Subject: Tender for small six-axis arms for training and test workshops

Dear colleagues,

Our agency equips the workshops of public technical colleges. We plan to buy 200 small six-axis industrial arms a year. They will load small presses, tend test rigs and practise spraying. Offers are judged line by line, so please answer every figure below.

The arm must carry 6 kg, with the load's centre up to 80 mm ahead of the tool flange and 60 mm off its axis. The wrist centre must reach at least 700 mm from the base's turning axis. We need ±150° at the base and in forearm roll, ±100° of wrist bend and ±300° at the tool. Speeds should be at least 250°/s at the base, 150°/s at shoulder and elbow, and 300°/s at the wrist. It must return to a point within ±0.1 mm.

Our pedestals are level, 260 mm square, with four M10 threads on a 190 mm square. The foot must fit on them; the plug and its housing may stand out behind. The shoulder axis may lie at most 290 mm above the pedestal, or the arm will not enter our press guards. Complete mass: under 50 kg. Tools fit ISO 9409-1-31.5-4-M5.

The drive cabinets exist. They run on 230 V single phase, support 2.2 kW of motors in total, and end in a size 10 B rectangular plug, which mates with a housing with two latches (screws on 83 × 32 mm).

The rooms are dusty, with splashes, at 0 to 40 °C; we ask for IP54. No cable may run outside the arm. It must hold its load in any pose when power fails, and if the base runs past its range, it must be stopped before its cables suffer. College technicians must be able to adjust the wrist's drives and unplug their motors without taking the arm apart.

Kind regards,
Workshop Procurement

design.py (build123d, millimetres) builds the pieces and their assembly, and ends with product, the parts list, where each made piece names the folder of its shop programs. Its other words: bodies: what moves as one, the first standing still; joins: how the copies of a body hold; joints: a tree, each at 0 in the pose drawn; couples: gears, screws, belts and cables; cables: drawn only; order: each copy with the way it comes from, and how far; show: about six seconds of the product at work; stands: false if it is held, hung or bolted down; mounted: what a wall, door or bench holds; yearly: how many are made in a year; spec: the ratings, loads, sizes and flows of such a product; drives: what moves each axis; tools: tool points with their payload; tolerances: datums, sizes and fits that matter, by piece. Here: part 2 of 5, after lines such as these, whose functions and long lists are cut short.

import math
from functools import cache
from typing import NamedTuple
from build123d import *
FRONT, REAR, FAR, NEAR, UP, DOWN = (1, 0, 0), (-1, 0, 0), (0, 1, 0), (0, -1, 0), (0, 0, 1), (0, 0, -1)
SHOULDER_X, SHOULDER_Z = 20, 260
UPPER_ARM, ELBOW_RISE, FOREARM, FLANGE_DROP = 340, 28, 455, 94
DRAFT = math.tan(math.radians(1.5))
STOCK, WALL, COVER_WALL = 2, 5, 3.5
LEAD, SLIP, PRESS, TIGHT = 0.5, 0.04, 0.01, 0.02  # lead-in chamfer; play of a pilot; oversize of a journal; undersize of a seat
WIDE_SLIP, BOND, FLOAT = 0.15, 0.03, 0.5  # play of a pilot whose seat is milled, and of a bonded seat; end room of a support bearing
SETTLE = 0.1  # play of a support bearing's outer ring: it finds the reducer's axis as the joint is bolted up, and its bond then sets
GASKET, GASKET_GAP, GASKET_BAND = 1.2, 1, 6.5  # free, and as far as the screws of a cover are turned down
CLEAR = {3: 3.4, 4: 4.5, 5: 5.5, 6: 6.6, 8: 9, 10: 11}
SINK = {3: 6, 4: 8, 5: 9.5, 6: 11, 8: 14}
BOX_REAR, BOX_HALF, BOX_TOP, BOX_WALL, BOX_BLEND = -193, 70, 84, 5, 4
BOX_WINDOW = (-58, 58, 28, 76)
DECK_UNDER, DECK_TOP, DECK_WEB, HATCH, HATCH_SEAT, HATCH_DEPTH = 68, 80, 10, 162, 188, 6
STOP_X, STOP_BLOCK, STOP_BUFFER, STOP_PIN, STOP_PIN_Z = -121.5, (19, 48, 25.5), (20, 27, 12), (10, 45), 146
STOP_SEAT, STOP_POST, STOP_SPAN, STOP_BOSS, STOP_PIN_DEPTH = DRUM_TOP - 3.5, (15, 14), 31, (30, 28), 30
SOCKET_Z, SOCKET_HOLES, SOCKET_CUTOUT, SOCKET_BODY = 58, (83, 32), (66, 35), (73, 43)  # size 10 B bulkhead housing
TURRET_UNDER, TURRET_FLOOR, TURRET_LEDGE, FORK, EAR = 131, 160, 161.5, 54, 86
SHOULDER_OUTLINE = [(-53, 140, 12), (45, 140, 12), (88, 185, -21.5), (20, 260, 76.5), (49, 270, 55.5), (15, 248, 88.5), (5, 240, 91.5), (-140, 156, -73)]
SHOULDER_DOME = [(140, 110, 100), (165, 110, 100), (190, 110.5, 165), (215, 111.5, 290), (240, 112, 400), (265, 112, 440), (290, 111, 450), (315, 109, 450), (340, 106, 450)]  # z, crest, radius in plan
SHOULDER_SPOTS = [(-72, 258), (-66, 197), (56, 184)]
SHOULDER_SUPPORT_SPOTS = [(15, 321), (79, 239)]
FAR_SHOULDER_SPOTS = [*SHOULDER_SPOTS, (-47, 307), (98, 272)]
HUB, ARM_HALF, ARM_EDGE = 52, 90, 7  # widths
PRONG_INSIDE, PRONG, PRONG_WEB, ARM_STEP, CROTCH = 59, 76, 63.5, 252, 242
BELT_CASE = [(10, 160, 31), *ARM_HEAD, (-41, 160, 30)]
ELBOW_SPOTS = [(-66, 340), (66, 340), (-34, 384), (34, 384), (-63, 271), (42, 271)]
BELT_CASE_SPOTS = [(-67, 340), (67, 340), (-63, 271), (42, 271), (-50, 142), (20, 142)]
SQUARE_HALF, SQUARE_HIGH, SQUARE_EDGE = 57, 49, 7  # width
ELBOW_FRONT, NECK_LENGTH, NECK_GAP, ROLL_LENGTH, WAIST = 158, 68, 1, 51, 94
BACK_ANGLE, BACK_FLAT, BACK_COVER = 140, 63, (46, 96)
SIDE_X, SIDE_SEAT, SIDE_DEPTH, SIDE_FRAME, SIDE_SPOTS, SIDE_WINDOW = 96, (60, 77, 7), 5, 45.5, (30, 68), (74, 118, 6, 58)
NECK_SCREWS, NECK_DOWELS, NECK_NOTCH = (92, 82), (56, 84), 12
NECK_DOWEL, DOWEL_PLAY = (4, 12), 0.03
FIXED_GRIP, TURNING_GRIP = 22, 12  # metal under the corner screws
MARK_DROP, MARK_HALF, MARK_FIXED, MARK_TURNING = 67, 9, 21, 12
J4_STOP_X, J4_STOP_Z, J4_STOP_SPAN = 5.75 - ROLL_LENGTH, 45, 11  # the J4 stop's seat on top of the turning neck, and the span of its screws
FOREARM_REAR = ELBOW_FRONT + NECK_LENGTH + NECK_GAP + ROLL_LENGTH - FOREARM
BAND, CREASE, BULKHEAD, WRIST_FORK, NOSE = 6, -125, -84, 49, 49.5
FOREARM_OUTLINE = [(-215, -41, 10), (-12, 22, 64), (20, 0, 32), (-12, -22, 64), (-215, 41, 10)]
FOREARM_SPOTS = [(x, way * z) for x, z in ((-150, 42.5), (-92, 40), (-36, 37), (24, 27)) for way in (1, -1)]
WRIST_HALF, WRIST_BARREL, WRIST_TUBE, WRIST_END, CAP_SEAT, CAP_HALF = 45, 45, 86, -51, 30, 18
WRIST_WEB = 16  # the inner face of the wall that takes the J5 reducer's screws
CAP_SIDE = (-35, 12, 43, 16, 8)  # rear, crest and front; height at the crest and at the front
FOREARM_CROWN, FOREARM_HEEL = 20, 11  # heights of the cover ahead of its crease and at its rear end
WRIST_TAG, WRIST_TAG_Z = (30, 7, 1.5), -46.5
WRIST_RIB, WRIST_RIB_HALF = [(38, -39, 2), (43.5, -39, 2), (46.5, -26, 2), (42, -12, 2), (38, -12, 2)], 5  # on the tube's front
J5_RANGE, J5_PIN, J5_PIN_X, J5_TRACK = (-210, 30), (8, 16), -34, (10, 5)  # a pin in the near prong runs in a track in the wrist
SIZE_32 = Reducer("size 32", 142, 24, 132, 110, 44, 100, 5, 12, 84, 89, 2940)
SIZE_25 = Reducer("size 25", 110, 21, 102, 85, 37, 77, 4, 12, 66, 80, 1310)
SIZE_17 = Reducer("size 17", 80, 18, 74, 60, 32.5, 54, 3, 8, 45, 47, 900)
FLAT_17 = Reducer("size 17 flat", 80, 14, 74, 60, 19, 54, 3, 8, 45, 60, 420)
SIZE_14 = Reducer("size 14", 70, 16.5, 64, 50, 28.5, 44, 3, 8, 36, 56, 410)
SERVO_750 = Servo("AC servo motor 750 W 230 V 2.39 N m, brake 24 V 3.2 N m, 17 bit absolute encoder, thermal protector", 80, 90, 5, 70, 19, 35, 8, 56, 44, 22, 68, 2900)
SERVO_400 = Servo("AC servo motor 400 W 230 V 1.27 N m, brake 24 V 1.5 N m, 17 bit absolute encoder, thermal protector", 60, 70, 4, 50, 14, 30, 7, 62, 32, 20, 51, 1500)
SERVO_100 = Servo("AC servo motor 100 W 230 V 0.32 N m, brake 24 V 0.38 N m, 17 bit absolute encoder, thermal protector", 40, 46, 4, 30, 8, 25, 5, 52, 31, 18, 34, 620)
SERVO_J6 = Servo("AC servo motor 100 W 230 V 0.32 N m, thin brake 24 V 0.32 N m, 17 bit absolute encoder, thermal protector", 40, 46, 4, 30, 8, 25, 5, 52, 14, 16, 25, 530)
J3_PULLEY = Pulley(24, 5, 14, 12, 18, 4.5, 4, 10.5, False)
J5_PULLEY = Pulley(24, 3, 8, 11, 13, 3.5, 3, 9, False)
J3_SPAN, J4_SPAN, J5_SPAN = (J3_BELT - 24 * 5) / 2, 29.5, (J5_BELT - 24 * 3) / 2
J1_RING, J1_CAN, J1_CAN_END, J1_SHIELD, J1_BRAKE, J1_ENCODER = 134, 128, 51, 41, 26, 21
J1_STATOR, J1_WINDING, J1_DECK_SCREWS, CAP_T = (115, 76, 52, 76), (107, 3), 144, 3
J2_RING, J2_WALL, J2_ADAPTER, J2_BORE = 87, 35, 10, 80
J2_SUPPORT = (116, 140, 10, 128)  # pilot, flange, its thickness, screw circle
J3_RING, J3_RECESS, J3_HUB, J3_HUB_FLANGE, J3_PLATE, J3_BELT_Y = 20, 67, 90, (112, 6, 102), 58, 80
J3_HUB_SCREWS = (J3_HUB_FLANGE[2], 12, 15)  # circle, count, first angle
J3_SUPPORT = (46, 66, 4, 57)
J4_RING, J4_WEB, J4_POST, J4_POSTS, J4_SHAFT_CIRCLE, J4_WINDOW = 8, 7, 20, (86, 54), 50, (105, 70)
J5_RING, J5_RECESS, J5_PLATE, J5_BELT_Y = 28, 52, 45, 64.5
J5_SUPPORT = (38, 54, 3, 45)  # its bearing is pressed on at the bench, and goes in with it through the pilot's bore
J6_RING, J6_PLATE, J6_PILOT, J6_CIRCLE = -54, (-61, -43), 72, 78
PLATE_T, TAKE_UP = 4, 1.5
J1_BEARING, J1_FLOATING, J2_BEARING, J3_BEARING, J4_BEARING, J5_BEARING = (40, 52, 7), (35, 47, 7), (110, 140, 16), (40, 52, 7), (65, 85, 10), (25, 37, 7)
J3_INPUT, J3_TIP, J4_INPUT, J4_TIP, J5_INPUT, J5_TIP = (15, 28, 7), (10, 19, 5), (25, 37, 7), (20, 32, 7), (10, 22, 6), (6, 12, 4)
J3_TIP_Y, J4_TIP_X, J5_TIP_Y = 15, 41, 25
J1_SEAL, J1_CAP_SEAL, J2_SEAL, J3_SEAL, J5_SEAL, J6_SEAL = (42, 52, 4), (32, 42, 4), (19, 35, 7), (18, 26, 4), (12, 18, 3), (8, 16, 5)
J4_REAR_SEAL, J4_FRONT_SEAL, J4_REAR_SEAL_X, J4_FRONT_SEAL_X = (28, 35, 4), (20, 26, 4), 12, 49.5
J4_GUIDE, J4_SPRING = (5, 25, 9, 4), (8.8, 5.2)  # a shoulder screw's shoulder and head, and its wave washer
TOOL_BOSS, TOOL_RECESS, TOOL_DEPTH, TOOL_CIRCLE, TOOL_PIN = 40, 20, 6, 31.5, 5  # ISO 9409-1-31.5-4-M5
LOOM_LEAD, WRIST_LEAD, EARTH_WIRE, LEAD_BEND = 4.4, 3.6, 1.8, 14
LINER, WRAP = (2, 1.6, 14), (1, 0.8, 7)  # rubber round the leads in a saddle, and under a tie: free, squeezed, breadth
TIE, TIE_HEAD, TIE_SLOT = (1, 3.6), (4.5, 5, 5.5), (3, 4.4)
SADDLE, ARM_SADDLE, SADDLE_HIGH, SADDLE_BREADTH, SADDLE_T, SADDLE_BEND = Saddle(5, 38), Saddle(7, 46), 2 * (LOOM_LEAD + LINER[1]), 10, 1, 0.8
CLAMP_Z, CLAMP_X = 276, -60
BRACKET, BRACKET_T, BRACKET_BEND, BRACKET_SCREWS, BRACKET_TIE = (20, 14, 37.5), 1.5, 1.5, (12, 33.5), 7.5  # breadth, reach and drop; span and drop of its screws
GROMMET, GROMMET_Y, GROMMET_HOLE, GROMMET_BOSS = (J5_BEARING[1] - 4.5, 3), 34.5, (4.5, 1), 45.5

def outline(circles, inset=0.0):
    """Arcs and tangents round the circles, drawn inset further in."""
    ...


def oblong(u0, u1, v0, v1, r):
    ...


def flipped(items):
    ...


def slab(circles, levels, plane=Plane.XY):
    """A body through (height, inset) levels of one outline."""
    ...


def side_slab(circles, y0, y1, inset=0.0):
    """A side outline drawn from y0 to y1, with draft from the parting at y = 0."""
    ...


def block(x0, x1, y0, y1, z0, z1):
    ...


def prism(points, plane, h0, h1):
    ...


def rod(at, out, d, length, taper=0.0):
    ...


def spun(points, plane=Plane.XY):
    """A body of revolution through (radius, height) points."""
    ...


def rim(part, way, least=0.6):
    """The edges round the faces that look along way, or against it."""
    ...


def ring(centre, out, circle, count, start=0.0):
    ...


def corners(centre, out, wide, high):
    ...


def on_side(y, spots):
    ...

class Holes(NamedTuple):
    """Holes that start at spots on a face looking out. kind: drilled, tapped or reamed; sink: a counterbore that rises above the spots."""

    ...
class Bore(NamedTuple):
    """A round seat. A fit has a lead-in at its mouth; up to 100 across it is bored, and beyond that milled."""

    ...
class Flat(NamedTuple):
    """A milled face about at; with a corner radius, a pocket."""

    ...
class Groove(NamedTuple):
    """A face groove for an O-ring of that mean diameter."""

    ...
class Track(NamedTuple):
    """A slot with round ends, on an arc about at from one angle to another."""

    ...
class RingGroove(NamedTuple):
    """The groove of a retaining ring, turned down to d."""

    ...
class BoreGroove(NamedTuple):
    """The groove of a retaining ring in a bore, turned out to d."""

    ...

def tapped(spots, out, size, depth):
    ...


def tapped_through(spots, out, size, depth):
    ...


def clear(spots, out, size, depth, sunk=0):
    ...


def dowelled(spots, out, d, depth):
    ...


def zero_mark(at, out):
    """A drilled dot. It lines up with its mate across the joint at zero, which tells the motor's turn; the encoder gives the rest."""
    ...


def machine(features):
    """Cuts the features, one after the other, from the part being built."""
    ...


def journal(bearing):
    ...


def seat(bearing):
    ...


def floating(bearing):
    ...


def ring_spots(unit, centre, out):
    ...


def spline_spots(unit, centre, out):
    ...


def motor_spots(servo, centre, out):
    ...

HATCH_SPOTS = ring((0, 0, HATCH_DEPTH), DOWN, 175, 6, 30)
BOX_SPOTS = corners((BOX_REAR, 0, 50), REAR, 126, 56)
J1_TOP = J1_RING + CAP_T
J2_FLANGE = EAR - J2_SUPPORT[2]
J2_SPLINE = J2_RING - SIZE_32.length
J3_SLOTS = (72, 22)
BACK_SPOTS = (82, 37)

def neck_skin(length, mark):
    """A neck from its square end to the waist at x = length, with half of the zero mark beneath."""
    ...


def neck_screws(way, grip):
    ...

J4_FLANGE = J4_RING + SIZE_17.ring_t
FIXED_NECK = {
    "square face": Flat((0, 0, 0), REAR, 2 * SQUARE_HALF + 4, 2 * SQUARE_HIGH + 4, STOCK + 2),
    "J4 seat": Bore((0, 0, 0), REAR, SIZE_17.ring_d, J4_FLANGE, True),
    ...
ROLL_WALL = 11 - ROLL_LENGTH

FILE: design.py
TURNING_NECK = {
    "square face": Flat((0, 0, 0), FRONT, 2 * SQUARE_HALF + 4, 2 * SQUARE_HIGH + 4, STOCK + 2),
    "screw face": Bore((ROLL_WALL + STOCK, 0, 0), FRONT, 62, STOCK),
    "shaft screws": clear(ring((ROLL_WALL, 0, 0), FRONT, J4_SHAFT_CIRCLE, 8, 22.5), FRONT, 4, 11),
    "dowels": dowelled(corners((0, 0, 0), FRONT, *NECK_DOWELS)[::2], FRONT, NECK_DOWEL[0] + DOWEL_PLAY, 6),
    "waist face": Flat((-ROLL_LENGTH, 0, -10), REAR, WAIST + 6, 120, STOCK + 2),
    "shaft pilot": Bore((-ROLL_LENGTH, 0, 0), REAR, J4_BEARING[0], 3, True),
    "stop seat": Flat((J4_STOP_X, 0, J4_STOP_Z), UP, 13.5, 40, 8),
    "stop screws": tapped([Vector(J4_STOP_X, way * J4_STOP_SPAN / 2, J4_STOP_Z) for way in (1, -1)], UP, 5, 10),
    **neck_screws(-1, TURNING_GRIP),
}


def fixed_neck_core():
    r, web = SIZE_17.ring_d / 2, J4_FLANGE + J4_WEB
    return spun([(0, -4), (r - STOCK, -4), (r - STOCK, J4_FLANGE - STOCK), (29, J4_FLANGE - STOCK), (29, web), (r, web), (r, NECK_LENGTH + 4), (0, NECK_LENGTH + 4)], Plane.YZ)


def turning_neck_core():
    return spun([(0, -ROLL_LENGTH - 4), (13, -ROLL_LENGTH - 4), (13, ROLL_WALL + STOCK), (34, ROLL_WALL + STOCK), (39, ROLL_WALL + 8), (41, 4), (0, 4)], Plane.YZ)


def make_fixed_neck():
    with BuildPart() as neck:
        add(neck_skin(NECK_LENGTH, MARK_FIXED))
        add(fixed_neck_core(), mode=Mode.SUBTRACT)
        machine(FIXED_NECK)
    return neck.part


def make_turning_neck():
    with BuildPart() as neck:
        add(neck_skin(-ROLL_LENGTH, MARK_TURNING))
        add(turning_neck_core(), mode=Mode.SUBTRACT)
        machine(TURNING_NECK)
    return neck.part


# ---------------------------------------------------------------- Forearm
J5_SPLINE = J5_RING + FLAT_17.length
J5_MOTOR = Vector(-J5_SPAN, J5_PLATE, 0)
J5_SLOTS = (32, 54)
J5_FLANGE = SQUARE_HALF - J5_SUPPORT[2]
NOSE_SPOTS = [Vector(NOSE, -53, z) for z in (4.5, -4.5)]
FOREARM_CUTS = {
    "rear face": Flat((FOREARM_REAR, 0, 0), REAR, 2 * SQUARE_HALF + 10, 2 * SQUARE_HIGH + 6, STOCK + 2),
    "neck screws": tapped(corners((FOREARM_REAR, 0, 0), REAR, *NECK_SCREWS), REAR, 5, 10),
    "neck dowels": dowelled(corners((FOREARM_REAR, 0, 0), FRONT, *NECK_DOWELS)[::2], REAR, NECK_DOWEL[0] - TIGHT, 7),
    "bracket screws": tapped([Vector(FOREARM_REAR, way * BRACKET_SCREWS[0] / 2, -BRACKET_SCREWS[1]) for way in (1, -1)], REAR, 3, 8),
    "far face": Flat((-64, SQUARE_HALF, 0), FAR, 240, 104, STOCK + 1),
    "housing recess": Bore((0, SQUARE_HALF, 0), FAR, 63, SQUARE_HALF - J5_RECESS),
    "housing pilot": Bore((0, J5_RECESS, 0), FAR, FLAT_17.room, 10, True),
    "J5 face": Bore((0, J5_SPLINE - STOCK, 0), NEAR, 68, STOCK),
    "J5 screws": clear(spline_spots(FLAT_17, (0, J5_RECESS, 0), FAR), FAR, 3, J5_RECESS - J5_SPLINE),
    "plate seat": Flat(J5_MOTOR, FAR, 56, 68, SQUARE_HALF - J5_PLATE + 1, 7),
    "plate screws": tapped_through(corners(J5_MOTOR, FAR, *J5_SLOTS), FAR, 4, 8),
    "far cover screws": tapped(on_side(SQUARE_HALF, FOREARM_SPOTS), FAR, 3, 5.8),
    "near face": Flat((-64, -SQUARE_HALF, 0), NEAR, 240, 104, STOCK + 1),
    "support recess": Bore((0, -SQUARE_HALF, 0), NEAR, J5_SUPPORT[1] + 1, J5_SUPPORT[2]),
    "support pilot": Bore((0, -J5_FLANGE, 0), NEAR, J5_SUPPORT[0], J5_FLANGE - WRIST_FORK + 0.3, True),
    "support screws": tapped_through(ring((0, -J5_FLANGE, 0), NEAR, J5_SUPPORT[3], 4, 45), NEAR, 3, J5_FLANGE - WRIST_FORK),
    "clamp screws": tapped_through(on_side(-SQUARE_HALF, [(CLAMP_X, way * SADDLE.span / 2) for way in (1, -1)]), NEAR, 3, SQUARE_HALF - WRIST_FORK),
    "stop pin": Holes([Vector(J5_PIN_X, -SQUARE_HALF, 0)], NEAR, J5_PIN[0] + BOND, SQUARE_HALF - WRIST_FORK, "reamed"),
    "near cover screws": tapped(on_side(-SQUARE_HALF, FOREARM_SPOTS), NEAR, 3, 5.8),
    "nose face": Flat((NOSE, -53, 0), FRONT, 14, 30, 4),
    "nose screws": tapped(NOSE_SPOTS, FRONT, 3, 6),
}


@cache
def forearm_skin():
    out = SQUARE_HALF + STOCK
    with BuildPart() as skin:
        add(side_slab(FOREARM_OUTLINE, -out, out))
        add(side_slab(oblong(FOREARM_REAR - STOCK - 1, 100, -90, 90, 5), -62, 62), mode=Mode.INTERSECT)
    return skin.part


@cache
def forearm_cores():
    out, x = SQUARE_HALF + STOCK, -J5_SPAN
    with BuildPart() as room:
        add(side_slab(FOREARM_OUTLINE, -WRIST_FORK + 3, J5_PLATE - 8, WALL))
        add(side_slab(oblong(FOREARM_REAR + 14, BULKHEAD - WALL, -60, 60, 5), -50, 50), mode=Mode.INTERSECT)
        add(rod((FOREARM_REAR - 4, 0, 0), FRONT, 58, 24))
        add(slab(oblong(x - 36, x + 27, -34, 34, 6), [(40, 0), (out, 0)], Plane.XZ))
        add(slab(oblong(x - 32, x + 22.5, -21.5, 21.5, 3), [(-30, 0), (-out, 0)], Plane.XZ))
        add(slab(oblong(x - 26, x + 26, -32, 32, 6), [(-J5_PLATE - STOCK, 0), (-out, 0)], Plane.XZ))
    with BuildPart() as fork:
        add(side_slab(oblong(BULKHEAD, 80, -70, 70, 5), -WRIST_FORK, WRIST_FORK))
        add(rod((0, WRIST_FORK, 0), NEAR, 66, WRIST_FORK - J5_SPLINE + STOCK, 0.2), mode=Mode.SUBTRACT)
        add(rod((0, 0, 0), FAR, FLAT_17.room - 2 * STOCK, out))
        add(rod((0, 0, 0), NEAR, J5_SUPPORT[0] - 2 * STOCK, out))
    return room.part, fork.part


def make_forearm():
    with BuildPart() as forearm:
        add(forearm_skin())
        for core in forearm_cores():
            add(core, mode=Mode.SUBTRACT)
        machine(FOREARM_CUTS)
    return forearm.part


# ---------------------------------------------------------------- Wrist body
CAP_SPOTS = [(x, y) for x in (-28, 32) for y in (-10, 10)]
WRIST = {
    "end face": Flat((0, 0, WRIST_END), DOWN, WRIST_TUBE + 6, WRIST_TUBE + 6, STOCK + 2),
    "plate pilot": Bore((0, 0, WRIST_END), DOWN, J6_PILOT, J6_PLATE[1] - WRIST_END + 0.5, True),
    "plate screws": tapped(ring((0, 0, WRIST_END), DOWN, J6_CIRCLE, 6, 30), DOWN, 3, 5.8),
    "J5 seat": Bore((0, WRIST_HALF, 0), FAR, FLAT_17.ring_d, WRIST_HALF - J5_RING, True),
    "J5 screws": tapped(ring_spots(FLAT_17, (0, J5_RING, 0), FAR), FAR, 3, 6.8),
    "J5 groove": Groove((0, J5_RING, 0), FAR, FLAT_17.seal),
    "tip seat": Bore((0, J5_RING, 0), FAR, floating(J5_TIP), J5_RING - J5_TIP_Y + FLOAT, True),
    "bearing seat": Bore((0, -WRIST_HALF, 0), NEAR, J5_BEARING[1] + SETTLE, J5_BEARING[2], True),
    "cap seat": Flat((0, 0, CAP_SEAT), UP, 100, 2 * CAP_HALF + 1, 19),
    "cap screws": tapped([Vector(x, y, CAP_SEAT) for x, y in CAP_SPOTS], UP, 3, 6),
    "stop track": Track((0, -WRIST_HALF, 0), NEAR, -J5_PIN_X, tuple(180 + end for end in J5_RANGE), *J5_TRACK),
    "zero mark": zero_mark((WRIST_BARREL - 1, 5 - WRIST_HALF, 0), FRONT),
}


@cache
def wrist_skin():
    with BuildPart() as tube:
        add(rod((0, 0, WRIST_END - 10), UP, WRIST_TUBE, CAP_SEAT - WRIST_END + 20))
        add(side_slab(oblong(-WRIST_TAG[0] / 2 - 2.5, WRIST_TAG[0] / 2 + 2.5, WRIST_END - 10, -36, 2), -WRIST_HALF, -30))
        add(side_slab(oblong(-60, 60, WRIST_END - STOCK - 1, CAP_SEAT + STOCK, 5), -50, 50), mode=Mode.INTERSECT)
    with BuildPart() as skin:
        edge = WRIST_BARREL - WRIST_HALF * DRAFT
        add(spun([(0, -WRIST_HALF), (edge - 1, -WRIST_HALF), (edge, 1 - WRIST_HALF), (WRIST_BARREL, 0), (edge, WRIST_HALF - 1), (edge - 1, WRIST_HALF), (0, WRIST_HALF)], Plane.XZ))
        add(tube.part)
        add(side_slab(WRIST_RIB, -WRIST_RIB_HALF, WRIST_RIB_HALF))
    return skin.part


@cache
def wrist_core():
    with BuildPart() as core:
        add(rod((0, -34, 0), FAR, 2 * (WRIST_BARREL - WALL - 1), 34 + WRIST_WEB))
        add(block(-50, 50, -50, 50, CAP_SEAT - 11, 50), mode=Mode.SUBTRACT)
        add(slab(oblong(-23.5, 26.5, -36, 21.5, 5), [(WRIST_END + 5, 0), (CAP_SEAT - 3.5, 0)]))
        add(rod((0, 0, WRIST_END), UP, J6_PILOT - 2 * STOCK, -WRIST_END) & block(-40, 40, -40, WRIST_WEB, WRIST_END, 0))  # the tube keeps an even wall up to the barrel
        add(block(-40, 40, -40, -31.5, WRIST_END, -22), mode=Mode.SUBTRACT)
        add(rod((0, 0, WRIST_END - 4), UP, J6_PILOT - 2 * STOCK, J6_PLATE[1] - WRIST_END + 3))
        add(slab(oblong(-21, 24, 4 - CAP_HALF, CAP_HALF - 4, 5), [(0, 0), (WRIST_BARREL + 1, 0)]))
        add(rod((0, GROMMET[1] - GROMMET_Y, 0), NEAR, GROMMET_BOSS, 6), mode=Mode.SUBTRACT)
        add(rod((0, -WRIST_HALF, 0), FAR, GROMMET[0], 15))
    return core.part, rod((0, WRIST_HALF, 0), NEAR, FLAT_17.ring_d - 2 * STOCK, WRIST_HALF - J5_RING - STOCK, DRAFT)


def make_wrist_body():
    with BuildPart() as wrist:
        add(wrist_skin())
        add(wrist_core(), mode=Mode.SUBTRACT)
        machine(WRIST)
    return wrist.part


# ---------------------------------------------------------------- Covers: z = 0 on the gasket
class Cover(NamedTuple):
    """circles, inset: its outline; levels: (height, further inset) of its rim; edge: radius there; within(wall): the body that limits it."""

    circles: list
    inset: float
    levels: list
    edge: float
    within: object
    spots: list
    screw: int

    @property
    def features(self):
        box, top = outline(self.circles).bounding_box(), self.levels[-1][0]
        return {
            "face": Flat((box.center().X, box.center().Y, 0), DOWN, box.size.X + 4, box.size.Y + 4, STOCK),
            "screws": clear([Vector(u, v, COVER_SEAT) for u, v in self.spots], UP, self.screw, COVER_SEAT, top - COVER_SEAT + 1),
        }


COVER_STOCK, COVER_SEAT = 1.5, 6


def shoulder_dome(way):
    def within(wall):
        rows = []
        for z, crest, radius in SHOULDER_DOME:
            top, sag = crest - EAR - GASKET_GAP - wall * 1.1, 120**2 / (2 * radius)
            a, b, c = Vector(-120, way * z, top - sag), Vector(0, way * z, top + sag), Vector(120, way * z, top - sag)
            rows.append(Wire([Edge.make_bezier(a, b, c), *Wire.make_polygon([c, (120, way * z, -70), (-120, way * z, -70), a], close=False).edges()]))
        low = TURRET_LEDGE + 0.5 + wall
        return Solid.make_loft(rows) & prism([(way * low, -5), (way * (low + 1), 35), (way * 345, 35), (way * 345, -5)], Plane.YZ, -115, 115)

    return within


def above_step(wall):
    low = ARM_STEP + 0.5 + wall
    return prism([(low - 0.1, -5), (low + 0.8, 30), (420, 30), (420, -5)], Plane.YZ, -100, 100)


def creased(wall):
    rear, top = FOREARM_REAR + BAND + wall, FOREARM_CROWN - wall
    return prism([(rear - 0.1, -5), (rear + 0.35, FOREARM_HEEL - 0.8 * wall), (CREASE, top), (80, top), (80, -5)], Plane.XZ, -60, 60)


def bevelled(wall):
    rear, crest, front, high, low = CAP_SIDE
    return prism([(rear - 9, -5), (front + 9, -5), (front + 9, low - wall - 2.3), (crest, high - wall), (rear - 9, high - wall)], Plane.XZ, -30, 30)


SHOULDER_LEVELS = [(11, 0.4), (27, 9)]
SHOULDER_COVER = Cover(SHOULDER_OUTLINE, 0.3, SHOULDER_LEVELS, 0, shoulder_dome(1), SHOULDER_SPOTS + SHOULDER_SUPPORT_SPOTS, 4)
FAR_SHOULDER_COVER = Cover(flipped(SHOULDER_OUTLINE), 0.3, SHOULDER_LEVELS, 0, shoulder_dome(-1), flipped(FAR_SHOULDER_SPOTS), 4)
ELBOW_COVER = Cover(BELT_CASE, PRONG * DRAFT - 0.6, [(ARM_HALF - PRONG - GASKET_GAP, 0.4)], 5, above_step, ELBOW_SPOTS, 4)
BELT_COVER = Cover(flipped(BELT_CASE), PRONG * DRAFT + 0.8, [(16, 0.5)], 5, None, flipped(BELT_CASE_SPOTS), 4)
FOREARM_COVER = Cover(FOREARM_OUTLINE, 0.8, [(FOREARM_CROWN + 1, 0.6)], 2.5, creased, FOREARM_SPOTS, 3)
WRIST_CAP = Cover(oblong(CAP_SIDE[0], CAP_SIDE[2], -CAP_HALF, CAP_HALF, 5), 0, [(17, 0.6)], 1.5, bevelled, CAP_SPOTS, 3)

def cover_body(cover, wall):
    levels = [(-COVER_STOCK - bool(wall), cover.inset + wall), *((h - wall, cover.inset + inset + wall) for h, inset in cover.levels)]
    with BuildPart() as body:
        add(slab(cover.circles, levels))
        if cover.within in (creased, bevelled):
            add(cover.within(wall), mode=Mode.INTERSECT)
        if cover.edge and cover.edge > wall:
            crown = [e for e in rim(body.part, UP) if e.center().Z > 0 and e.center().X > FOREARM_REAR + BAND + 1]
            fillet(crown, cover.edge - wall)
        if cover.within not in (creased, bevelled, None):
            add(cover.within(wall), mode=Mode.INTERSECT)
    return body.part


def cover_boss(cover, spot):
    """A screw's boss, which widens into the nearest wall."""
    r, at = SINK[cover.screw] / 2 + 2.6, Vector(*spot)
    root = at + (outline(cover.circles).closest_points(at)[0] - at).normalized() * 12
    return slab([(*spot, r), (root.X, root.Y, r + 7)], [(-5, 0), (30, -35 * DRAFT)])


def cover_core(cover):
    with BuildPart() as room:
        add(cover_body(cover, COVER_WALL))
        add([cover_boss(cover, spot) for spot in cover.spots], mode=Mode.SUBTRACT)
    return room.part.solids().sort_by(SortBy.VOLUME)[-1]


def finished_cover(cover):
    with BuildPart() as part:
        add(cover_body(cover, 0))
        add(cover_core(cover), mode=Mode.SUBTRACT)
        machine(cover.features)
    return part.part


def make_shoulder_cover():
    return finished_cover(SHOULDER_COVER)


def make_far_shoulder_cover():
    return finished_cover(FAR_SHOULDER_COVER)


def make_elbow_cover():
    return finished_cover(ELBOW_COVER)


def make_belt_cover():
    return finished_cover(BELT_COVER)


def make_forearm_cover():
    return finished_cover(FOREARM_COVER)


def make_wrist_cap():
    return finished_cover(WRIST_CAP)


# ---------------------------------------------------------------- Turned pieces: z runs along the joint's axis
class Turned(NamedTuple):
    """outside, inside: steps as (diameter, z at their end), from z = start upward. Every outer corner has a lead-in."""

    start: float
    outside: list
    inside: list = ()
    features: dict = {}

    def side(self, steps):
        starts = [self.start, *(z for _, z in steps)]
        return [(d / 2, z) for (d, end), begin in zip(steps, starts) for z in (begin, end)]

    @property
    def section(self):
        points = self.side(self.outside) + self.side(self.inside or [(0, self.outside[-1][1])])[::-1]
        section = []
        for before, here, after in zip(points[-1:] + points, points, points[1:] + points[:1]):
            a, b = Vector(*here) - Vector(*before), Vector(*after) - Vector(*here)
            lead = min(LEAD, 0.4 * a.length, 0.4 * b.length)
            if here[0] > 0 and a.cross(b).Z > 0 and lead > 0.1:
                section += [tuple(Vector(*here) - a.normalized() * lead)[:2], tuple(Vector(*here) + b.normalized() * lead)[:2]]
            else:
                section.append(here)
        return section


def turned(piece):
    with BuildPart() as part:
        with BuildSketch(Plane.XZ):
            Polygon(*piece.section, align=None)
        revolve(axis=Axis.Z)
        machine(piece.features)
    return part.part


def on_axis(z):
    return Vector(0, 0, z)


def shaft_flat(d, z0, z1):
    """A flat 1 deep on +x, for a D-shaped bore or a set screw."""
    return Flat((d / 2 - 1, 0, (z0 + z1) / 2), FRONT, d, z1 - z0, 1.5)


J1_SPLINE = J1_RING - SIZE_32.length
J1_WALL, J1_NOSE, J1_BORE, J1_ROTOR = J1_SPLINE - 12, 34, 29, (74, 44, 54, 74)
J1_CAM, J1_LAND, J1_SHAFT_TOP, J1_CAP_BOSS = (J1_SPLINE + 3, J1_SPLINE + 20), J1_CAP_SEAL[0] - 0.05, 126, (50, 120)
J1_LOW, J1_STACK, J1_FLOOR, J1_SPRING = J1_CAN_END - J1_FLOATING[2], J1_STATOR[2] + J1_WINDING[1], J1_STATOR[2] - 2.5, (46.5, 41, 1)
J1_CIRCLIP = RingGroove(32.3, J1_CAM[1], 1.6)  # DIN 471, 34 x 1.5
SHIELD_SPOTS, BRAKE_CIRCLE, ENCODER_CIRCLE, CAP_SEAL = (121.5, 6, 30), 78, 55, 120
J1_EARTH, J1_LEAD = Vector(-32, -40, J1_SHIELD), Vector(-40, 31, J1_SHIELD)
REDUCER_CAP_SPOTS = ring_spots(SIZE_32, on_axis(0), UP)
# The upper bearing locates the shaft both ways. Its outer ring stands proud of the housing by the nip, and a screwed ring clamps it against a ledge.
J1_RETAINER, J1_RETAINER_SPOTS, J1_NIP, J1_LEDGE = (70, 48.5, 1.5), (61, 6), 0.2, (48, 1.5)
J1_BEARING_TOP = J1_WALL + J1_BEARING[2]
J1_SEAL_Z, J1_SCALLOP = J1_BEARING_TOP + J1_LEDGE[1], (176, 44)  # the flange is cut away between its screws: circle and diameter
J1_FLANGE, TROUGH_SEAT, TROUGH_SPOTS = 156, DECK_TOP + 6, (147, 4, 45)  # every other scallop keeps a web, from which the cable trough hangs
J1_HOUSING = Turned(J1_CAN_END, [(J1_CAN - WIDE_SLIP, DECK_TOP), (J1_FLANGE, J1_SPLINE + 3)],
                    [(J1_STATOR[0], J1_STATOR[3]), (111.5, J1_WALL + J1_NIP), (seat(J1_BEARING), J1_BEARING_TOP), (J1_LEDGE[0], J1_SEAL_Z), (J1_SEAL[1], J1_SPLINE), (SIZE_32.spline_d, J1_SPLINE + 3)], {
    "spline screws": clear(spline_spots(SIZE_32, on_axis(J1_SPLINE - 6), DOWN), DOWN, 5, 6, J1_SPLINE - J1_WALL - 5.7),
    "retainer screws": tapped(ring(on_axis(J1_WALL + J1_NIP), DOWN, *J1_RETAINER_SPOTS), DOWN, 3, 7.5),
    "shield screws": tapped(ring(on_axis(J1_CAN_END), DOWN, *SHIELD_SPOTS), DOWN, 3, 8),
    "deck screws": tapped_through(ring(on_axis(J1_SPLINE + 3), UP, J1_DECK_SCREWS, 8, 22.5), UP, 6, J1_SPLINE + 3 - DECK_TOP),
    **{f"scallop {k}": Bore(spot, UP, J1_SCALLOP[1], J1_SPLINE + 3.3 - DECK_TOP) for k, spot in enumerate(ring(on_axis(J1_SPLINE + 3), UP, J1_SCALLOP[0], 4), 1)},
    **{f"trough seat {k}": Bore(spot, DOWN, J1_SCALLOP[1], TROUGH_SEAT - DECK_TOP) for k, spot in enumerate(ring(on_axis(DECK_TOP), DOWN, J1_SCALLOP[0], *TROUGH_SPOTS[1:]), 1)},
    "trough screws": tapped_through(ring(on_axis(TROUGH_SEAT), DOWN, *TROUGH_SPOTS), DOWN, 3, J1_SPLINE + 3 - TROUGH_SEAT),
    "groove": Groove(on_axis(J1_SPLINE), UP, SIZE_32.seal)})
# The shaft runs right through the grease room, with a lip seal at each end of it: the lower on a sleeve, the upper on the shaft's end, both of 55 HRC and ground.
# The bearing's inner ring, the sleeve and the wave generator are stacked between a shoulder and a retaining ring. The sleeve goes on after the bearing, so nothing scores it.
J1_SEAL_SLEEVE = Turned(J1_BEARING_TOP, [(J1_SEAL[0], J1_CAM[0])], [(J1_NOSE - 0.02 + BOND, J1_CAM[0])])
J1_SHAFT = Turned(J1_ENCODER - 0.5, [(J1_NOSE - 0.02, J1_LOW + 0.3), (journal(J1_FLOATING), J1_CAN_END), (38, J1_ROTOR[2] - 1), (J1_ROTOR[1] - SLIP, J1_ROTOR[3]), (48, J1_WALL - 2), (43, J1_WALL),
                                     (journal(J1_BEARING), J1_BEARING_TOP - 0.2), (J1_NOSE - 0.02, J1_CAM[1] + 4), (J1_LAND, J1_SHAFT_TOP)], [(J1_BORE, J1_SHAFT_TOP)], {
    "ring groove": J1_CIRCLIP,
    "lower flat": shaft_flat(J1_NOSE, J1_ENCODER - 2, J1_LOW + 0.2),
    "upper flat": shaft_flat(J1_NOSE, J1_CAM[0], J1_CAM[1] + 5)})
# The shield's rim clamps the stator's stack and stands 2 off the winding, its floor 2.5. The lower bearing floats in it on a wave spring.
J1_END_SHIELD = Turned(J1_SHIELD, [(J1_CAN - 1, J1_CAN_END - FLOAT), (J1_STATOR[0] - SLIP, J1_STACK)], [(43, J1_LOW - J1_SPRING[2]), (floating(J1_FLOATING), J1_FLOOR), (J1_WINDING[0] + 4, J1_STACK)], {
    "screws": clear(ring(on_axis(J1_SHIELD), DOWN, *SHIELD_SPOTS), DOWN, 3, J1_CAN_END - FLOAT - J1_SHIELD),
    "brake screws": tapped_through(ring(on_axis(J1_SHIELD), DOWN, BRAKE_CIRCLE, 3), DOWN, 4, J1_FLOOR - J1_SHIELD),
    "earth screw": tapped_through([J1_EARTH], DOWN, 4, J1_FLOOR - J1_SHIELD),
    "lead hole": Holes([J1_LEAD], DOWN, 8, J1_FLOOR - J1_SHIELD)})
J1_CAP = Turned(J1_CAP_BOSS[1], [(J1_CAP_BOSS[0], J1_RING - 2), (SIZE_32.room - 2.2 - SLIP, J1_RING), (SIZE_32.ring_d - 0.6, J1_TOP)],
                [(J1_CAP_SEAL[1], J1_CAP_BOSS[1] + J1_CAP_SEAL[2]), (J1_NOSE, J1_SHAFT_TOP + 2), (J1_BORE, J1_TOP)], {
    "screws": clear([spot + on_axis(J1_TOP) for spot in REDUCER_CAP_SPOTS], UP, 5, CAP_T),
    "groove": Groove(on_axis(J1_RING), DOWN, CAP_SEAL)})
J1_STOP_PIN = Turned(0, [STOP_PIN])

J2_MOTOR = J2_WALL - J2_ADAPTER
J2_SUPPORT_BORE, DRUM_SCREW, GUIDE_CIRCLE = 104, Vector(46.5, 9.5), 116
J2_MOTOR_ADAPTER = Turned(J2_MOTOR, [(SIZE_32.spline_d - 0.5, J2_WALL), (J2_BORE - SLIP, J2_SPLINE - 0.5)], [(SERVO_750.pilot, J2_MOTOR + 3.5), (28, J2_SPLINE - 7.5), (J2_SEAL[1], J2_SPLINE - 0.5)], {
    "spline screws": clear(spline_spots(SIZE_32, on_axis(J2_MOTOR), DOWN), DOWN, 5, J2_ADAPTER),
    "motor screws": tapped_through(motor_spots(SERVO_750, on_axis(J2_MOTOR), DOWN), DOWN, 5, J2_ADAPTER),
    "drum screws": tapped([Vector(way * DRUM_SCREW.X, -way * DRUM_SCREW.Y, J2_MOTOR) for way in (1, -1)], DOWN, 3, 6.5)})
J2_SUPPORT_RING = Turned(HUB - J2_BEARING[2], [(journal(J2_BEARING), HUB + FLOAT), (J2_SUPPORT[0] - WIDE_SLIP, J2_FLANGE), (J2_SUPPORT[1], EAR)], [(J2_SUPPORT_BORE, EAR)], {
    "screws": clear(ring(on_axis(EAR - 5.5), UP, J2_SUPPORT[3], 6), UP, 5, J2_SUPPORT[2] - 5.5, 5.8),
    "guide screws": tapped(ring(on_axis(EAR), UP, GUIDE_CIRCLE, 4, 45), UP, 3, 6.5),
    "cover screws": tapped_through([Vector(x - SHOULDER_X, z - SHOULDER_Z, EAR) for x, z in SHOULDER_SUPPORT_SPOTS], UP, 4, J2_SUPPORT[2])})

J3_SPLINE, J3_TOP = J3_RING + SIZE_25.length, J3_RECESS + J3_HUB_FLANGE[1]
J3_PULLEY_Y = J3_BELT_Y - J3_PULLEY.middle
J3_INPUT_Y, J3_SEAL_Y = J3_PULLEY_Y - J3_INPUT[2], J3_SPLINE + 4.5
# The input bearings of J3 and J5 locate their shafts both ways: each outer ring lies between a ledge and a retaining ring
J3_CIRCLIP = BoreGroove(29.4, J3_PULLEY_Y, 1.3)  # DIN 472, 28 x 1.2
J3_OUTPUT_HUB = Turned(J3_SPLINE - 2, [(J3_HUB - SLIP, J3_RECESS), (J3_HUB_FLANGE[0], J3_TOP)], [(SIZE_25.spline_d, J3_SPLINE), (J3_SEAL[1], J3_SEAL_Y), (24, J3_INPUT_Y), (J3_INPUT[1] + BOND, J3_TOP)], {
    "ring groove": J3_CIRCLIP,
    "spline screws": clear(spline_spots(SIZE_25, on_axis(J3_TOP - 4), UP), UP, 4, J3_TOP - 4 - J3_SPLINE, 4.3),
    "flange screws": clear(ring(on_axis(J3_TOP - 3), UP, *J3_HUB_SCREWS), UP, 4, 3, 3.3)})
# The seal lands of the J3 and J5 input shafts are induction hardened to 55 HRC, and then ground.
J3_INPUT_SHAFT = Turned(J3_TIP_Y, [(journal(J3_TIP), J3_TIP_Y + J3_TIP[2]), (11.8, J3_SPLINE - 16), (J3_PULLEY.bore - 0.02, J3_SPLINE - 3), (J3_SEAL[0], J3_INPUT_Y),
                                   (journal(J3_INPUT), J3_PULLEY_Y - 0.2), (J3_PULLEY.bore - 0.02, J3_PULLEY_Y + 17)], (), {
    "inner flat": shaft_flat(J3_PULLEY.bore, J3_SPLINE - 18, J3_SPLINE - 3),
    "outer flat": shaft_flat(J3_PULLEY.bore, J3_PULLEY_Y - 0.1, J3_PULLEY_Y + 19)})
J3_SUPPORT_SPIGOT = Turned(SQUARE_HALF - J3_BEARING[2], [(journal(J3_BEARING), SQUARE_HALF + FLOAT), (43, SQUARE_HALF + 1.5), (J3_SUPPORT[0] - SLIP, J3_RECESS), (J3_SUPPORT[1], J3_RECESS + J3_SUPPORT[2])],
                           [(32, J3_RECESS + J3_SUPPORT[2])], {"screws": clear(ring(on_axis(J3_RECESS + J3_SUPPORT[2]), UP, J3_SUPPORT[3], 4, 45), UP, 4, J3_SUPPORT[2])})

J4_SPLINE, J4_END, J4_SLEEVE, J4_FRONT_LAND = J4_RING + SIZE_17.length, NECK_LENGTH + NECK_GAP + 3, (16, 13), J4_FRONT_SEAL[0] - 0.1
J4_SHAFT = Turned(J4_SPLINE - 3, [(70, NECK_LENGTH - J4_BEARING[2]), (journal(J4_BEARING), NECK_LENGTH + 0.5), (J4_BEARING[0] - SLIP, J4_END)],
                  [(SIZE_17.spline_d, J4_SPLINE), (floating(J4_TIP), J4_TIP_X + J4_TIP[2] + FLOAT), (J4_FRONT_SEAL[1], J4_FRONT_SEAL_X + J4_FRONT_SEAL[2]), (J4_SLEEVE[0] + 0.1, J4_END - 2), (40, J4_END)], {
    "spline screws": clear(spline_spots(SIZE_17, on_axis(J4_SPLINE + 18), UP), UP, 3, 18, J4_END - J4_SPLINE - 17.7),
    "neck screws": tapped(ring(on_axis(J4_END), UP, J4_SHAFT_CIRCLE, 8, 22.5), UP, 4, 10)})
J4_CABLE_SLEEVE = Turned(-J4_POST - PLATE_T - 2, [(J4_SLEEVE[0], J4_END - 2), (39.7, J4_END - 0.1)], [(J4_SLEEVE[1], J4_END - 0.1)])

J5_PULLEY_Y, J5_CAM = J5_BELT_Y - J5_PULLEY.middle, 10
J5_INPUT_Y, J5_SEAL_Y, J5_TOP = J5_PULLEY_Y - J5_INPUT[2], J5_SPLINE + 1.5, J5_PULLEY_Y + 2.6
J5_CIRCLIP = BoreGroove(23, J5_PULLEY_Y, 1.1)  # DIN 472, 22 x 1
J5_INPUT_HOUSING = Turned(J5_SPLINE - 2, [(FLAT_17.room - SLIP, J5_RECESS), (62, J5_RECESS + 3), (30, J5_TOP)], [(J5_SEAL[1], J5_SEAL_Y), (16, J5_INPUT_Y), (J5_INPUT[1] + BOND, J5_TOP)], {
    "ring groove": J5_CIRCLIP,
    "screws": clear(spline_spots(FLAT_17, on_axis(J5_RECESS + 3), UP), UP, 3, 3)})
J5_INPUT_SHAFT = Turned(J5_TIP_Y, [(journal(J5_TIP), J5_TIP_Y + J5_TIP[2]), (7.8, J5_SPLINE - 12), (J5_CAM - 0.02, J5_SPLINE - 3), (J5_SEAL[0], J5_INPUT_Y),
                                   (journal(J5_INPUT), J5_PULLEY_Y - 0.2), (J5_PULLEY.bore - 0.02, J5_PULLEY_Y + 14.5)], (), {
    "inner flat": shaft_flat(J5_CAM, J5_SPLINE - 14, J5_SPLINE - 3),
    "outer flat": shaft_flat(J5_PULLEY.bore, J5_PULLEY_Y - 0.1, J5_PULLEY_Y + 17)})
J5_SUPPORT_SPIGOT = Turned(WRIST_HALF - J5_BEARING[2], [(journal(J5_BEARING), WRIST_HALF + FLOAT), (27.5, WRIST_HALF + 1.5), (J5_SUPPORT[0] - SLIP, J5_FLANGE), (J5_SUPPORT[1], SQUARE_HALF)],
                           [(20, SQUARE_HALF)], {"screws": clear(ring(on_axis(SQUARE_HALF), UP, J5_SUPPORT[3], 4, 45), UP, 3, J5_SUPPORT[2])})

J6_MOTOR, J6_FACE, J6_SEAT = -J6_PLATE[1], -J6_PLATE[0], -J6_RING
J6_SPLINE, TOOL_COLLAR = J6_SEAT + SIZE_14.length, FLANGE_DROP - TOOL_DEPTH
J6_MOTOR_PLATE = Turned(J6_MOTOR, [(J6_PILOT - SLIP, -WRIST_END), (WRIST_TUBE, J6_FACE)], [(SERVO_J6.pilot, J6_MOTOR + 3), (12, J6_SEAT - J6_SEAL[2]), (J6_SEAL[1], J6_SEAT), (SIZE_14.ring_d, J6_FACE)], {
    "screws": clear(ring(on_axis(J6_FACE - 3), UP, J6_CIRCLE, 6, 30), UP, 3, J6_FACE - 3 + WRIST_END, 3.3),
    "ring screws": tapped_through(ring_spots(SIZE_14, on_axis(J6_SEAT), UP), UP, 3, J6_SEAT - J6_MOTOR),
    "motor screws": tapped(motor_spots(SERVO_J6, on_axis(J6_MOTOR), DOWN), DOWN, 4, 6.5),
    "earth screw": tapped([Vector(0, 24.5, J6_MOTOR)], DOWN, 4, 6.5),
    "marker screw": tapped_through([Vector(-J6_CIRCLE / 2, 0, J6_FACE)], UP, 3, J6_FACE + WRIST_END),
    "groove": Groove(on_axis(J6_SEAT), UP, SIZE_14.seal)})
# The flange's collar reaches up over the circular spline, and centres on it.
TOOL_FLANGE = Turned(J6_SPLINE - 6.5, [(54, TOOL_COLLAR), (TOOL_BOSS - 0.02, FLANGE_DROP)], [(SIZE_14.spline_d + 0.02, J6_SPLINE), (0, TOOL_COLLAR), (TOOL_RECESS, FLANGE_DROP)], {
    "screws": clear(spline_spots(SIZE_14, on_axis(TOOL_COLLAR - 3), UP), UP, 3, TOOL_COLLAR - 3 - J6_SPLINE, TOOL_DEPTH + 3.3),
    "zero mark": Holes([Vector(-24, 0, TOOL_COLLAR)], UP, 2, 1, blind=True),
    "tool screws": tapped(ring(on_axis(FLANGE_DROP), UP, TOOL_CIRCLE, 4, 45), UP, 5, 8),
    "tool pin": dowelled([Vector(TOOL_CIRCLE / 2, 0, FLANGE_DROP)], UP, TOOL_PIN, 6)})


def make_j1_motor_housing():
    return turned(J1_HOUSING)


def make_j1_hollow_shaft():
    return turned(J1_SHAFT)


def make_j1_seal_sleeve():
    return turned(J1_SEAL_SLEEVE)


def make_j1_end_shield():
    return turned(J1_END_SHIELD)


def make_j1_reducer_cap():
    return turned(J1_CAP)


def make_stop_pin():
    return turned(J1_STOP_PIN)


def make_j2_motor_adapter():
    return turned(J2_MOTOR_ADAPTER)


def make_j2_support():
    return turned(J2_SUPPORT_RING)


def make_j3_hub():
    return turned(J3_OUTPUT_HUB)


def make_j3_input_shaft():
    return turned(J3_INPUT_SHAFT)


def make_j3_support():
    return turned(J3_SUPPORT_SPIGOT)


def make_j4_hollow_shaft():
    return turned(J4_SHAFT)


def make_j4_cable_sleeve():
    return turned(J4_CABLE_SLEEVE)


def make_j5_input_housing():
    return turned(J5_INPUT_HOUSING)


def make_j5_input_shaft():
    return turned(J5_INPUT_SHAFT)


def make_j5_support():
    return turned(J5_SUPPORT_SPIGOT)


def make_j6_motor_plate():
    return turned(J6_MOTOR_PLATE)


def make_tool_flange():
    return turned(TOOL_FLANGE)


# ---------------------------------------------------------------- Milled blocks
class Block(NamedTuple):
    """An outline of circles, thick along z, with its holes."""

    circles: list
    thick: float
    features: dict


def milled(piece):
    with BuildPart() as part:
        extrude(Face(outline(piece.circles)), piece.thick, dir=UP)
        machine(piece.features)
    return part.part


STOP_FOOT = STOP_BLOCK[2] - STOP_BUFFER[2]
STOP_POST_OUTLINE = oblong(-STOP_POST[0] / 2, STOP_POST[0] / 2, -STOP_POST[1] / 2, STOP_POST[1] / 2, 2)
STOP = Block(oblong(-STOP_BLOCK[0] / 2, STOP_BLOCK[0] / 2, -STOP_BLOCK[1] / 2, STOP_BLOCK[1] / 2, 2), STOP_FOOT,
             {"screws": clear([Vector(0, way * STOP_SPAN / 2, STOP_FOOT - 8) for way in (1, -1)], UP, 8, STOP_FOOT - 8, 8.3)})
NOSE_MARK = Block(oblong(-4.5, 4.5, -9, 9, 1), 13, {"screws": clear([Vector(0, spot.Z, 9.5) for spot in NOSE_SPOTS], UP, 3, 9.5, 3.8), "zero mark": zero_mark((2.5, 0, 13), UP)})
# The J4 stop's nose reaches over the gap between the necks, and meets the fixed neck's mark from either side
J4_STOP = Block([(-4.25, 1, 1), (4.75, 1, 1), (4.75, 11, 1), (-13.75, 11, 1), (-13.75, 5, 1), (-6.75, 2.5, -1.5)], 21,
                {"screws": clear([Vector(0, 12, 10.5 + way * J4_STOP_SPAN / 2) for way in (1, -1)], FAR, 5, 12)})
FINGER_THICK, FINGER_END = 10, 0.5 - TOOL_COLLAR
FLANGE_MARK = Block([(-44, FINGER_END + 1, 1), (-29.5, FINGER_END + 1, 1), (-29.5, FINGER_END + 4, 1), (-33.1, FINGER_END + 7.5, -2.4), (-36.5, -J6_FACE - 1, 1), (-51, -J6_FACE - 0.9, 0.9), (-51, -J6_FACE - 2, 1), (-47.5, -J6_FACE - 5.5, -2.4)],
                    FINGER_THICK, {"screw": clear([Vector(-J6_CIRCLE / 2, FINGER_END + 3.5, FINGER_THICK / 2)], NEAR, 3, -FINGER_END - 3.5 - J6_FACE, 3.8)})


def make_stop_block():
    with BuildPart() as stop:
        add(milled(STOP))
        extrude(Face(outline(STOP_POST_OUTLINE)), STOP_BLOCK[2], dir=UP)
    return stop.part


def make_j4_stop():
    return milled(J4_STOP)


def make_j5_marker():
    return milled(NOSE_MARK)


def make_j6_marker():
    return milled(FLANGE_MARK)


# ---------------------------------------------------------------- Sheet pieces and gaskets: z = 0 is their underside
class Sheet(NamedTuple):
    """A laser-cut blank; features are drilled afterwards."""

    blank: object
    thick: float
    features: dict = {}


def cut_sheet(piece):
    with BuildPart() as part:
        extrude(piece.blank(), piece.thick, dir=UP)
        machine(piece.features)
    return part.part


def discs(spots, d):
    return [Pos(u, v) * Face(Wire.make_circle(d / 2)) for u, v, *_ in map(tuple, spots)]


def panel(wide, high, r, u=0.0, v=0.0):
    return Face(outline(oblong(u - wide / 2, u + wide / 2, v - high / 2, v + high / 2, r)))


def only_face(shape):
    return shape.faces().sort_by(SortBy.AREA)[-1]


ORIGIN = on_axis(0)
BOX_MIDDLE = BOX_SPOTS[0].Z / 2 + BOX_SPOTS[2].Z / 2
BOX_CORNERS = [(spot.Y, spot.Z - BOX_MIDDLE) for spot in BOX_SPOTS]
SOCKET_RISE, BOX_PANEL = SOCKET_Z - BOX_MIDDLE, (2 * BOX_HALF - 2, 68, 4)
BOARD_Z, BOARD_SPAN, BOARD_POST, PANEL_T = 56, 103, 25, 5
POST_SPOTS = [Vector(way * BOARD_SPAN / 2, BOARD_Z - BOX_MIDDLE, PANEL_T) for way in (1, -1)]


def motor_plate(servo, outside, slots, across, motor=(0, 0), more=()):
    """A plate whose slots run along x (or across it), so that the motor can be drawn away to tension its belt."""
    slot = (CLEAR[4], CLEAR[4] + 2 * TAKE_UP)[:: 1 if across else -1]
    openings = [*discs([motor], servo.pilot + 0.5), *more, *(panel(*slot, CLEAR[4] / 2 - 0.05, s.X, s.Y) for s in corners(ORIGIN, UP, *slots))]
    return Sheet(lambda: only_face(panel(*outside) - openings), PLATE_T, {"motor screws": tapped_through(motor_spots(servo, (*motor, PLATE_T), UP), UP, servo.screw, PLATE_T)})


BOTTOM_PLATE = Sheet(lambda: only_face(discs([ORIGIN], HATCH_SEAT - 2)[0] - discs(HATCH_SPOTS, CLEAR[4])), 2)
CONNECTOR_PLATE = Sheet(lambda: only_face(panel(*BOX_PANEL) - panel(*SOCKET_CUTOUT, 2, 0, SOCKET_RISE)), PANEL_T, {
    "screws": clear([Vector(*spot, PANEL_T) for spot in BOX_CORNERS], UP, 4, PANEL_T),
    "socket screws": tapped_through(corners((0, SOCKET_RISE, PANEL_T), UP, *SOCKET_HOLES), UP, 4, PANEL_T),
    "posts": Holes(POST_SPOTS, UP, 4.2, PANEL_T)})
BACK_PLATE = Sheet(lambda: only_face(panel(*BACK_COVER[::-1], 4) - discs(corners(ORIGIN, UP, *BACK_SPOTS), CLEAR[3])), 2)
CAP_GROOVE = Groove(ORIGIN, DOWN, CAP_SEAL)
CAP_PORT = 12  # for grease, and for the screw in the J2 motor's shaft
J2_CAP = Sheet(lambda: only_face(discs([ORIGIN], SIZE_32.ring_d - 0.6)[0] - discs(REDUCER_CAP_SPOTS, CLEAR[5]) - discs([ORIGIN], CAP_PORT)), CAP_T, {"groove": CAP_GROOVE})
SIDE_PANEL = (SIDE_SEAT[0] - 1, SIDE_SEAT[1] - 1, SIDE_SEAT[2] - 0.5)
SIDE_PLATE = Sheet(lambda: only_face(panel(*SIDE_PANEL) - discs(corners(ORIGIN, UP, *SIDE_SPOTS), CLEAR[3])), 2)
J1_BEARING_RETAINER = Sheet(lambda: only_face(discs([ORIGIN], J1_RETAINER[0])[0] - discs([ORIGIN], J1_RETAINER[1]) - discs(ring(ORIGIN, UP, *J1_RETAINER_SPOTS), CLEAR[3])), J1_RETAINER[2])
WRIST_GROMMET = Sheet(lambda: only_face(discs([ORIGIN], GROMMET[0] + 0.8)[0] - discs([Vector(*GROMMET_HOLE) * way for way in (1, -1)], WRIST_LEAD - 0.5)), GROMMET[1])
WRIST_PLATE = Sheet(lambda: panel(*WRIST_TAG[:2], 1), WRIST_TAG[2])
J1_BUFFER = Sheet(lambda: only_face(panel(*STOP_BUFFER[:2], 3) - Face(outline(STOP_POST_OUTLINE))), STOP_BUFFER[2])  # 90 Shore A
J3_MOTOR_PLATE = motor_plate(SERVO_400, (85, 67, 19), J3_SLOTS, True)
# The J4 plate is a fork, so it comes off past the sleeve and its leads. Its near side slides on two sprung shoulder screws, and two screws by the hatch lock it.
J4_MOTOR_PLATE = motor_plate(SERVO_100, (100, 66, 6), J4_POSTS, False, (-J4_SPAN, 0), [
    *discs([ORIGIN], J4_SLEEVE[0] + 4), panel(60, 34, 12, 31.5),
    *(panel(J4_SPRING[1] + 2 * TAKE_UP, J4_SPRING[1], J4_SPRING[1] / 2 - 0.05, -J4_POSTS[0] / 2, way * J4_POSTS[1] / 2) for way in (1, -1))])
J5_MOTOR_PLATE = motor_plate(SERVO_100, (51, 66, 6), J5_SLOTS, False)


def cover_gasket(cover, limit=None, around=(), ties=()):
    """A band under the cover's rim, with a pad at each screw; ties are further pads that join those far from the rim to it."""

    def blank():
        outer, inner = (Face(outline(cover.circles, cover.inset + 0.5 + band)) for band in (0, GASKET_BAND))
        if limit:
            outer, inner = (only_face(face & Face(outline(limit, band))) for face, band in ((outer, 0), (inner, GASKET_BAND)))
        return only_face(outer - only_face(inner - discs([*cover.spots, *ties], 4 * cover.screw + 2)) - [*discs(cover.spots, cover.screw + 0.2), *around])

    return Sheet(blank, GASKET)


SHOULDER_LIMIT = oblong(-150, 150, TURRET_LEDGE + 0.7, 400, 1)
SHOULDER_TIES = [Vector(x, z) + Vector(x - SHOULDER_X, z - SHOULDER_Z).normalized() * 6 for x, z in SHOULDER_SUPPORT_SPOTS]
SHOULDER_GASKET = cover_gasket(SHOULDER_COVER, SHOULDER_LIMIT, [panel(42, 10, 2, 6.5, 171)], SHOULDER_TIES)  # cut back to the mouth of the cable way
FAR_SHOULDER_GASKET = cover_gasket(FAR_SHOULDER_COVER, flipped(SHOULDER_LIMIT), discs([(SHOULDER_X, -SHOULDER_Z)], SIZE_32.ring_d + 1))
ELBOW_GASKET = cover_gasket(ELBOW_COVER, oblong(-150, 150, ARM_STEP + 0.7, 450, 1))
BELT_GASKET = cover_gasket(BELT_COVER)
FOREARM_GASKET = cover_gasket(FOREARM_COVER, oblong(FOREARM_REAR + BAND + 0.3, 100, -80, 80, 1))

CAP_GASKET = cover_gasket(WRIST_CAP, around=discs([ORIGIN], SERVO_J6.encoder_d + 3))
HATCH_GASKET = Sheet(lambda: only_face(discs([ORIGIN], HATCH_SEAT - 2)[0] - discs([ORIGIN], HATCH + 2) - discs(HATCH_SPOTS, 4.2)), GASKET)
BOX_GASKET = Sheet(lambda: only_face(panel(*BOX_PANEL) - panel(BOX_WINDOW[1] - BOX_WINDOW[0], BOX_WINDOW[3] - BOX_WINDOW[2], 5, 0, 2) - discs(BOX_CORNERS, 4.2)), GASKET)
BACK_GASKET = Sheet(lambda: only_face(panel(*BACK_COVER[::-1], 4) - panel(70, 28, 5) - discs(corners(ORIGIN, UP, *BACK_SPOTS), 3.2)), GASKET)
SIDE_GASKET = Sheet(lambda: only_face(panel(*SIDE_PANEL) - panel(SIDE_WINDOW[1] - SIDE_WINDOW[0], SIDE_SPOTS[1] - 8, 6) - discs(corners(ORIGIN, UP, *SIDE_SPOTS), 3.2)), GASKET)


def make_bottom_plate():
    return cut_sheet(BOTTOM_PLATE)


def make_connector_plate():
    return cut_sheet(CONNECTOR_PLATE)


def make_wrist_plate():
    return cut_sheet(WRIST_PLATE)


def make_j1_buffer():
    return cut_sheet(J1_BUFFER)


def make_j2_reducer_cap():
    return cut_sheet(J2_CAP)


def make_back_cover():
    return cut_sheet(BACK_PLATE)


def make_side_cover():
    return cut_sheet(SIDE_PLATE)


def make_j1_bearing_retainer():
    return cut_sheet(J1_BEARING_RETAINER)


def make_wrist_grommet():
    return cut_sheet(WRIST_GROMMET)


def make_j3_motor_plate():
    return cut_sheet(J3_MOTOR_PLATE)


def make_j4_motor_plate():
    return cut_sheet(J4_MOTOR_PLATE)


def make_j5_motor_plate():
    return cut_sheet(J5_MOTOR_PLATE)


def make_shoulder_gasket():
    return cut_sheet(SHOULDER_GASKET)


def make_far_shoulder_gasket():
    return cut_sheet(FAR_SHOULDER_GASKET)


def make_elbow_gasket():
    return cut_sheet(ELBOW_GASKET)


def make_belt_gasket():
    return cut_sheet(BELT_GASKET)


def make_forearm_gasket():
    return cut_sheet(FOREARM_GASKET)


def make_cap_gasket():
    return cut_sheet(CAP_GASKET)


def make_hatch_gasket():
    return cut_sheet(HATCH_GASKET)


def make_box_gasket():
    return cut_sheet(BOX_GASKET)


def make_back_gasket():
    return cut_sheet(BACK_GASKET)


def make_side_gasket():
    return cut_sheet(SIDE_GASKET)


BOARD, BOARD_NOTCH, BOARD_T = (113, 38), (44, 28), 1.6


def board_outline():
    (wide, high), (gap, deep) = BOARD, BOARD_NOTCH
    return only_face(panel(wide, high, 2) - panel(gap, 2 * deep, 2, 0, -high / 2))


def make_battery_board():
    with BuildPart() as board:
        extrude(board_outline(), BOARD_T, dir=UP)
        with GridLocations(BOARD_SPAN, 0, 2, 1):
            Hole(1.6)
    return board.part


# ---------------------------------------------------------------- What holds and guides the loom, all
class Hold(NamedTuple):
    """Leads that run along z and are tied to a tongue: the outlines of the bundle and of the tie's inside, and the width of the tongue within the tie."""

    bundle: list
    loop: list
    waist: float

    @property
    def slots(self):
        return [panel(*TIE_SLOT, 0.5, way * (self.waist + TIE_SLOT[0]) / 2) for way in (1, -1)]


def two_rows(columns, thick):
    """Wrapped leads on the face, at y = 0, of a tongue so thick."""
    half, high = columns * LOOM_LEAD / 2 + WRAP[1], 2 * (LOOM_LEAD + WRAP[1])
    wrapped = oblong(-half, half, 0, high, LOOM_LEAD / 2 + WRAP[1])
    return Hold([(u, v, r - WRAP[1]) for u, v, r in wrapped], oblong(-half, half, -thick, high, 1)[:2] + wrapped[2:], 2 * half - 2)
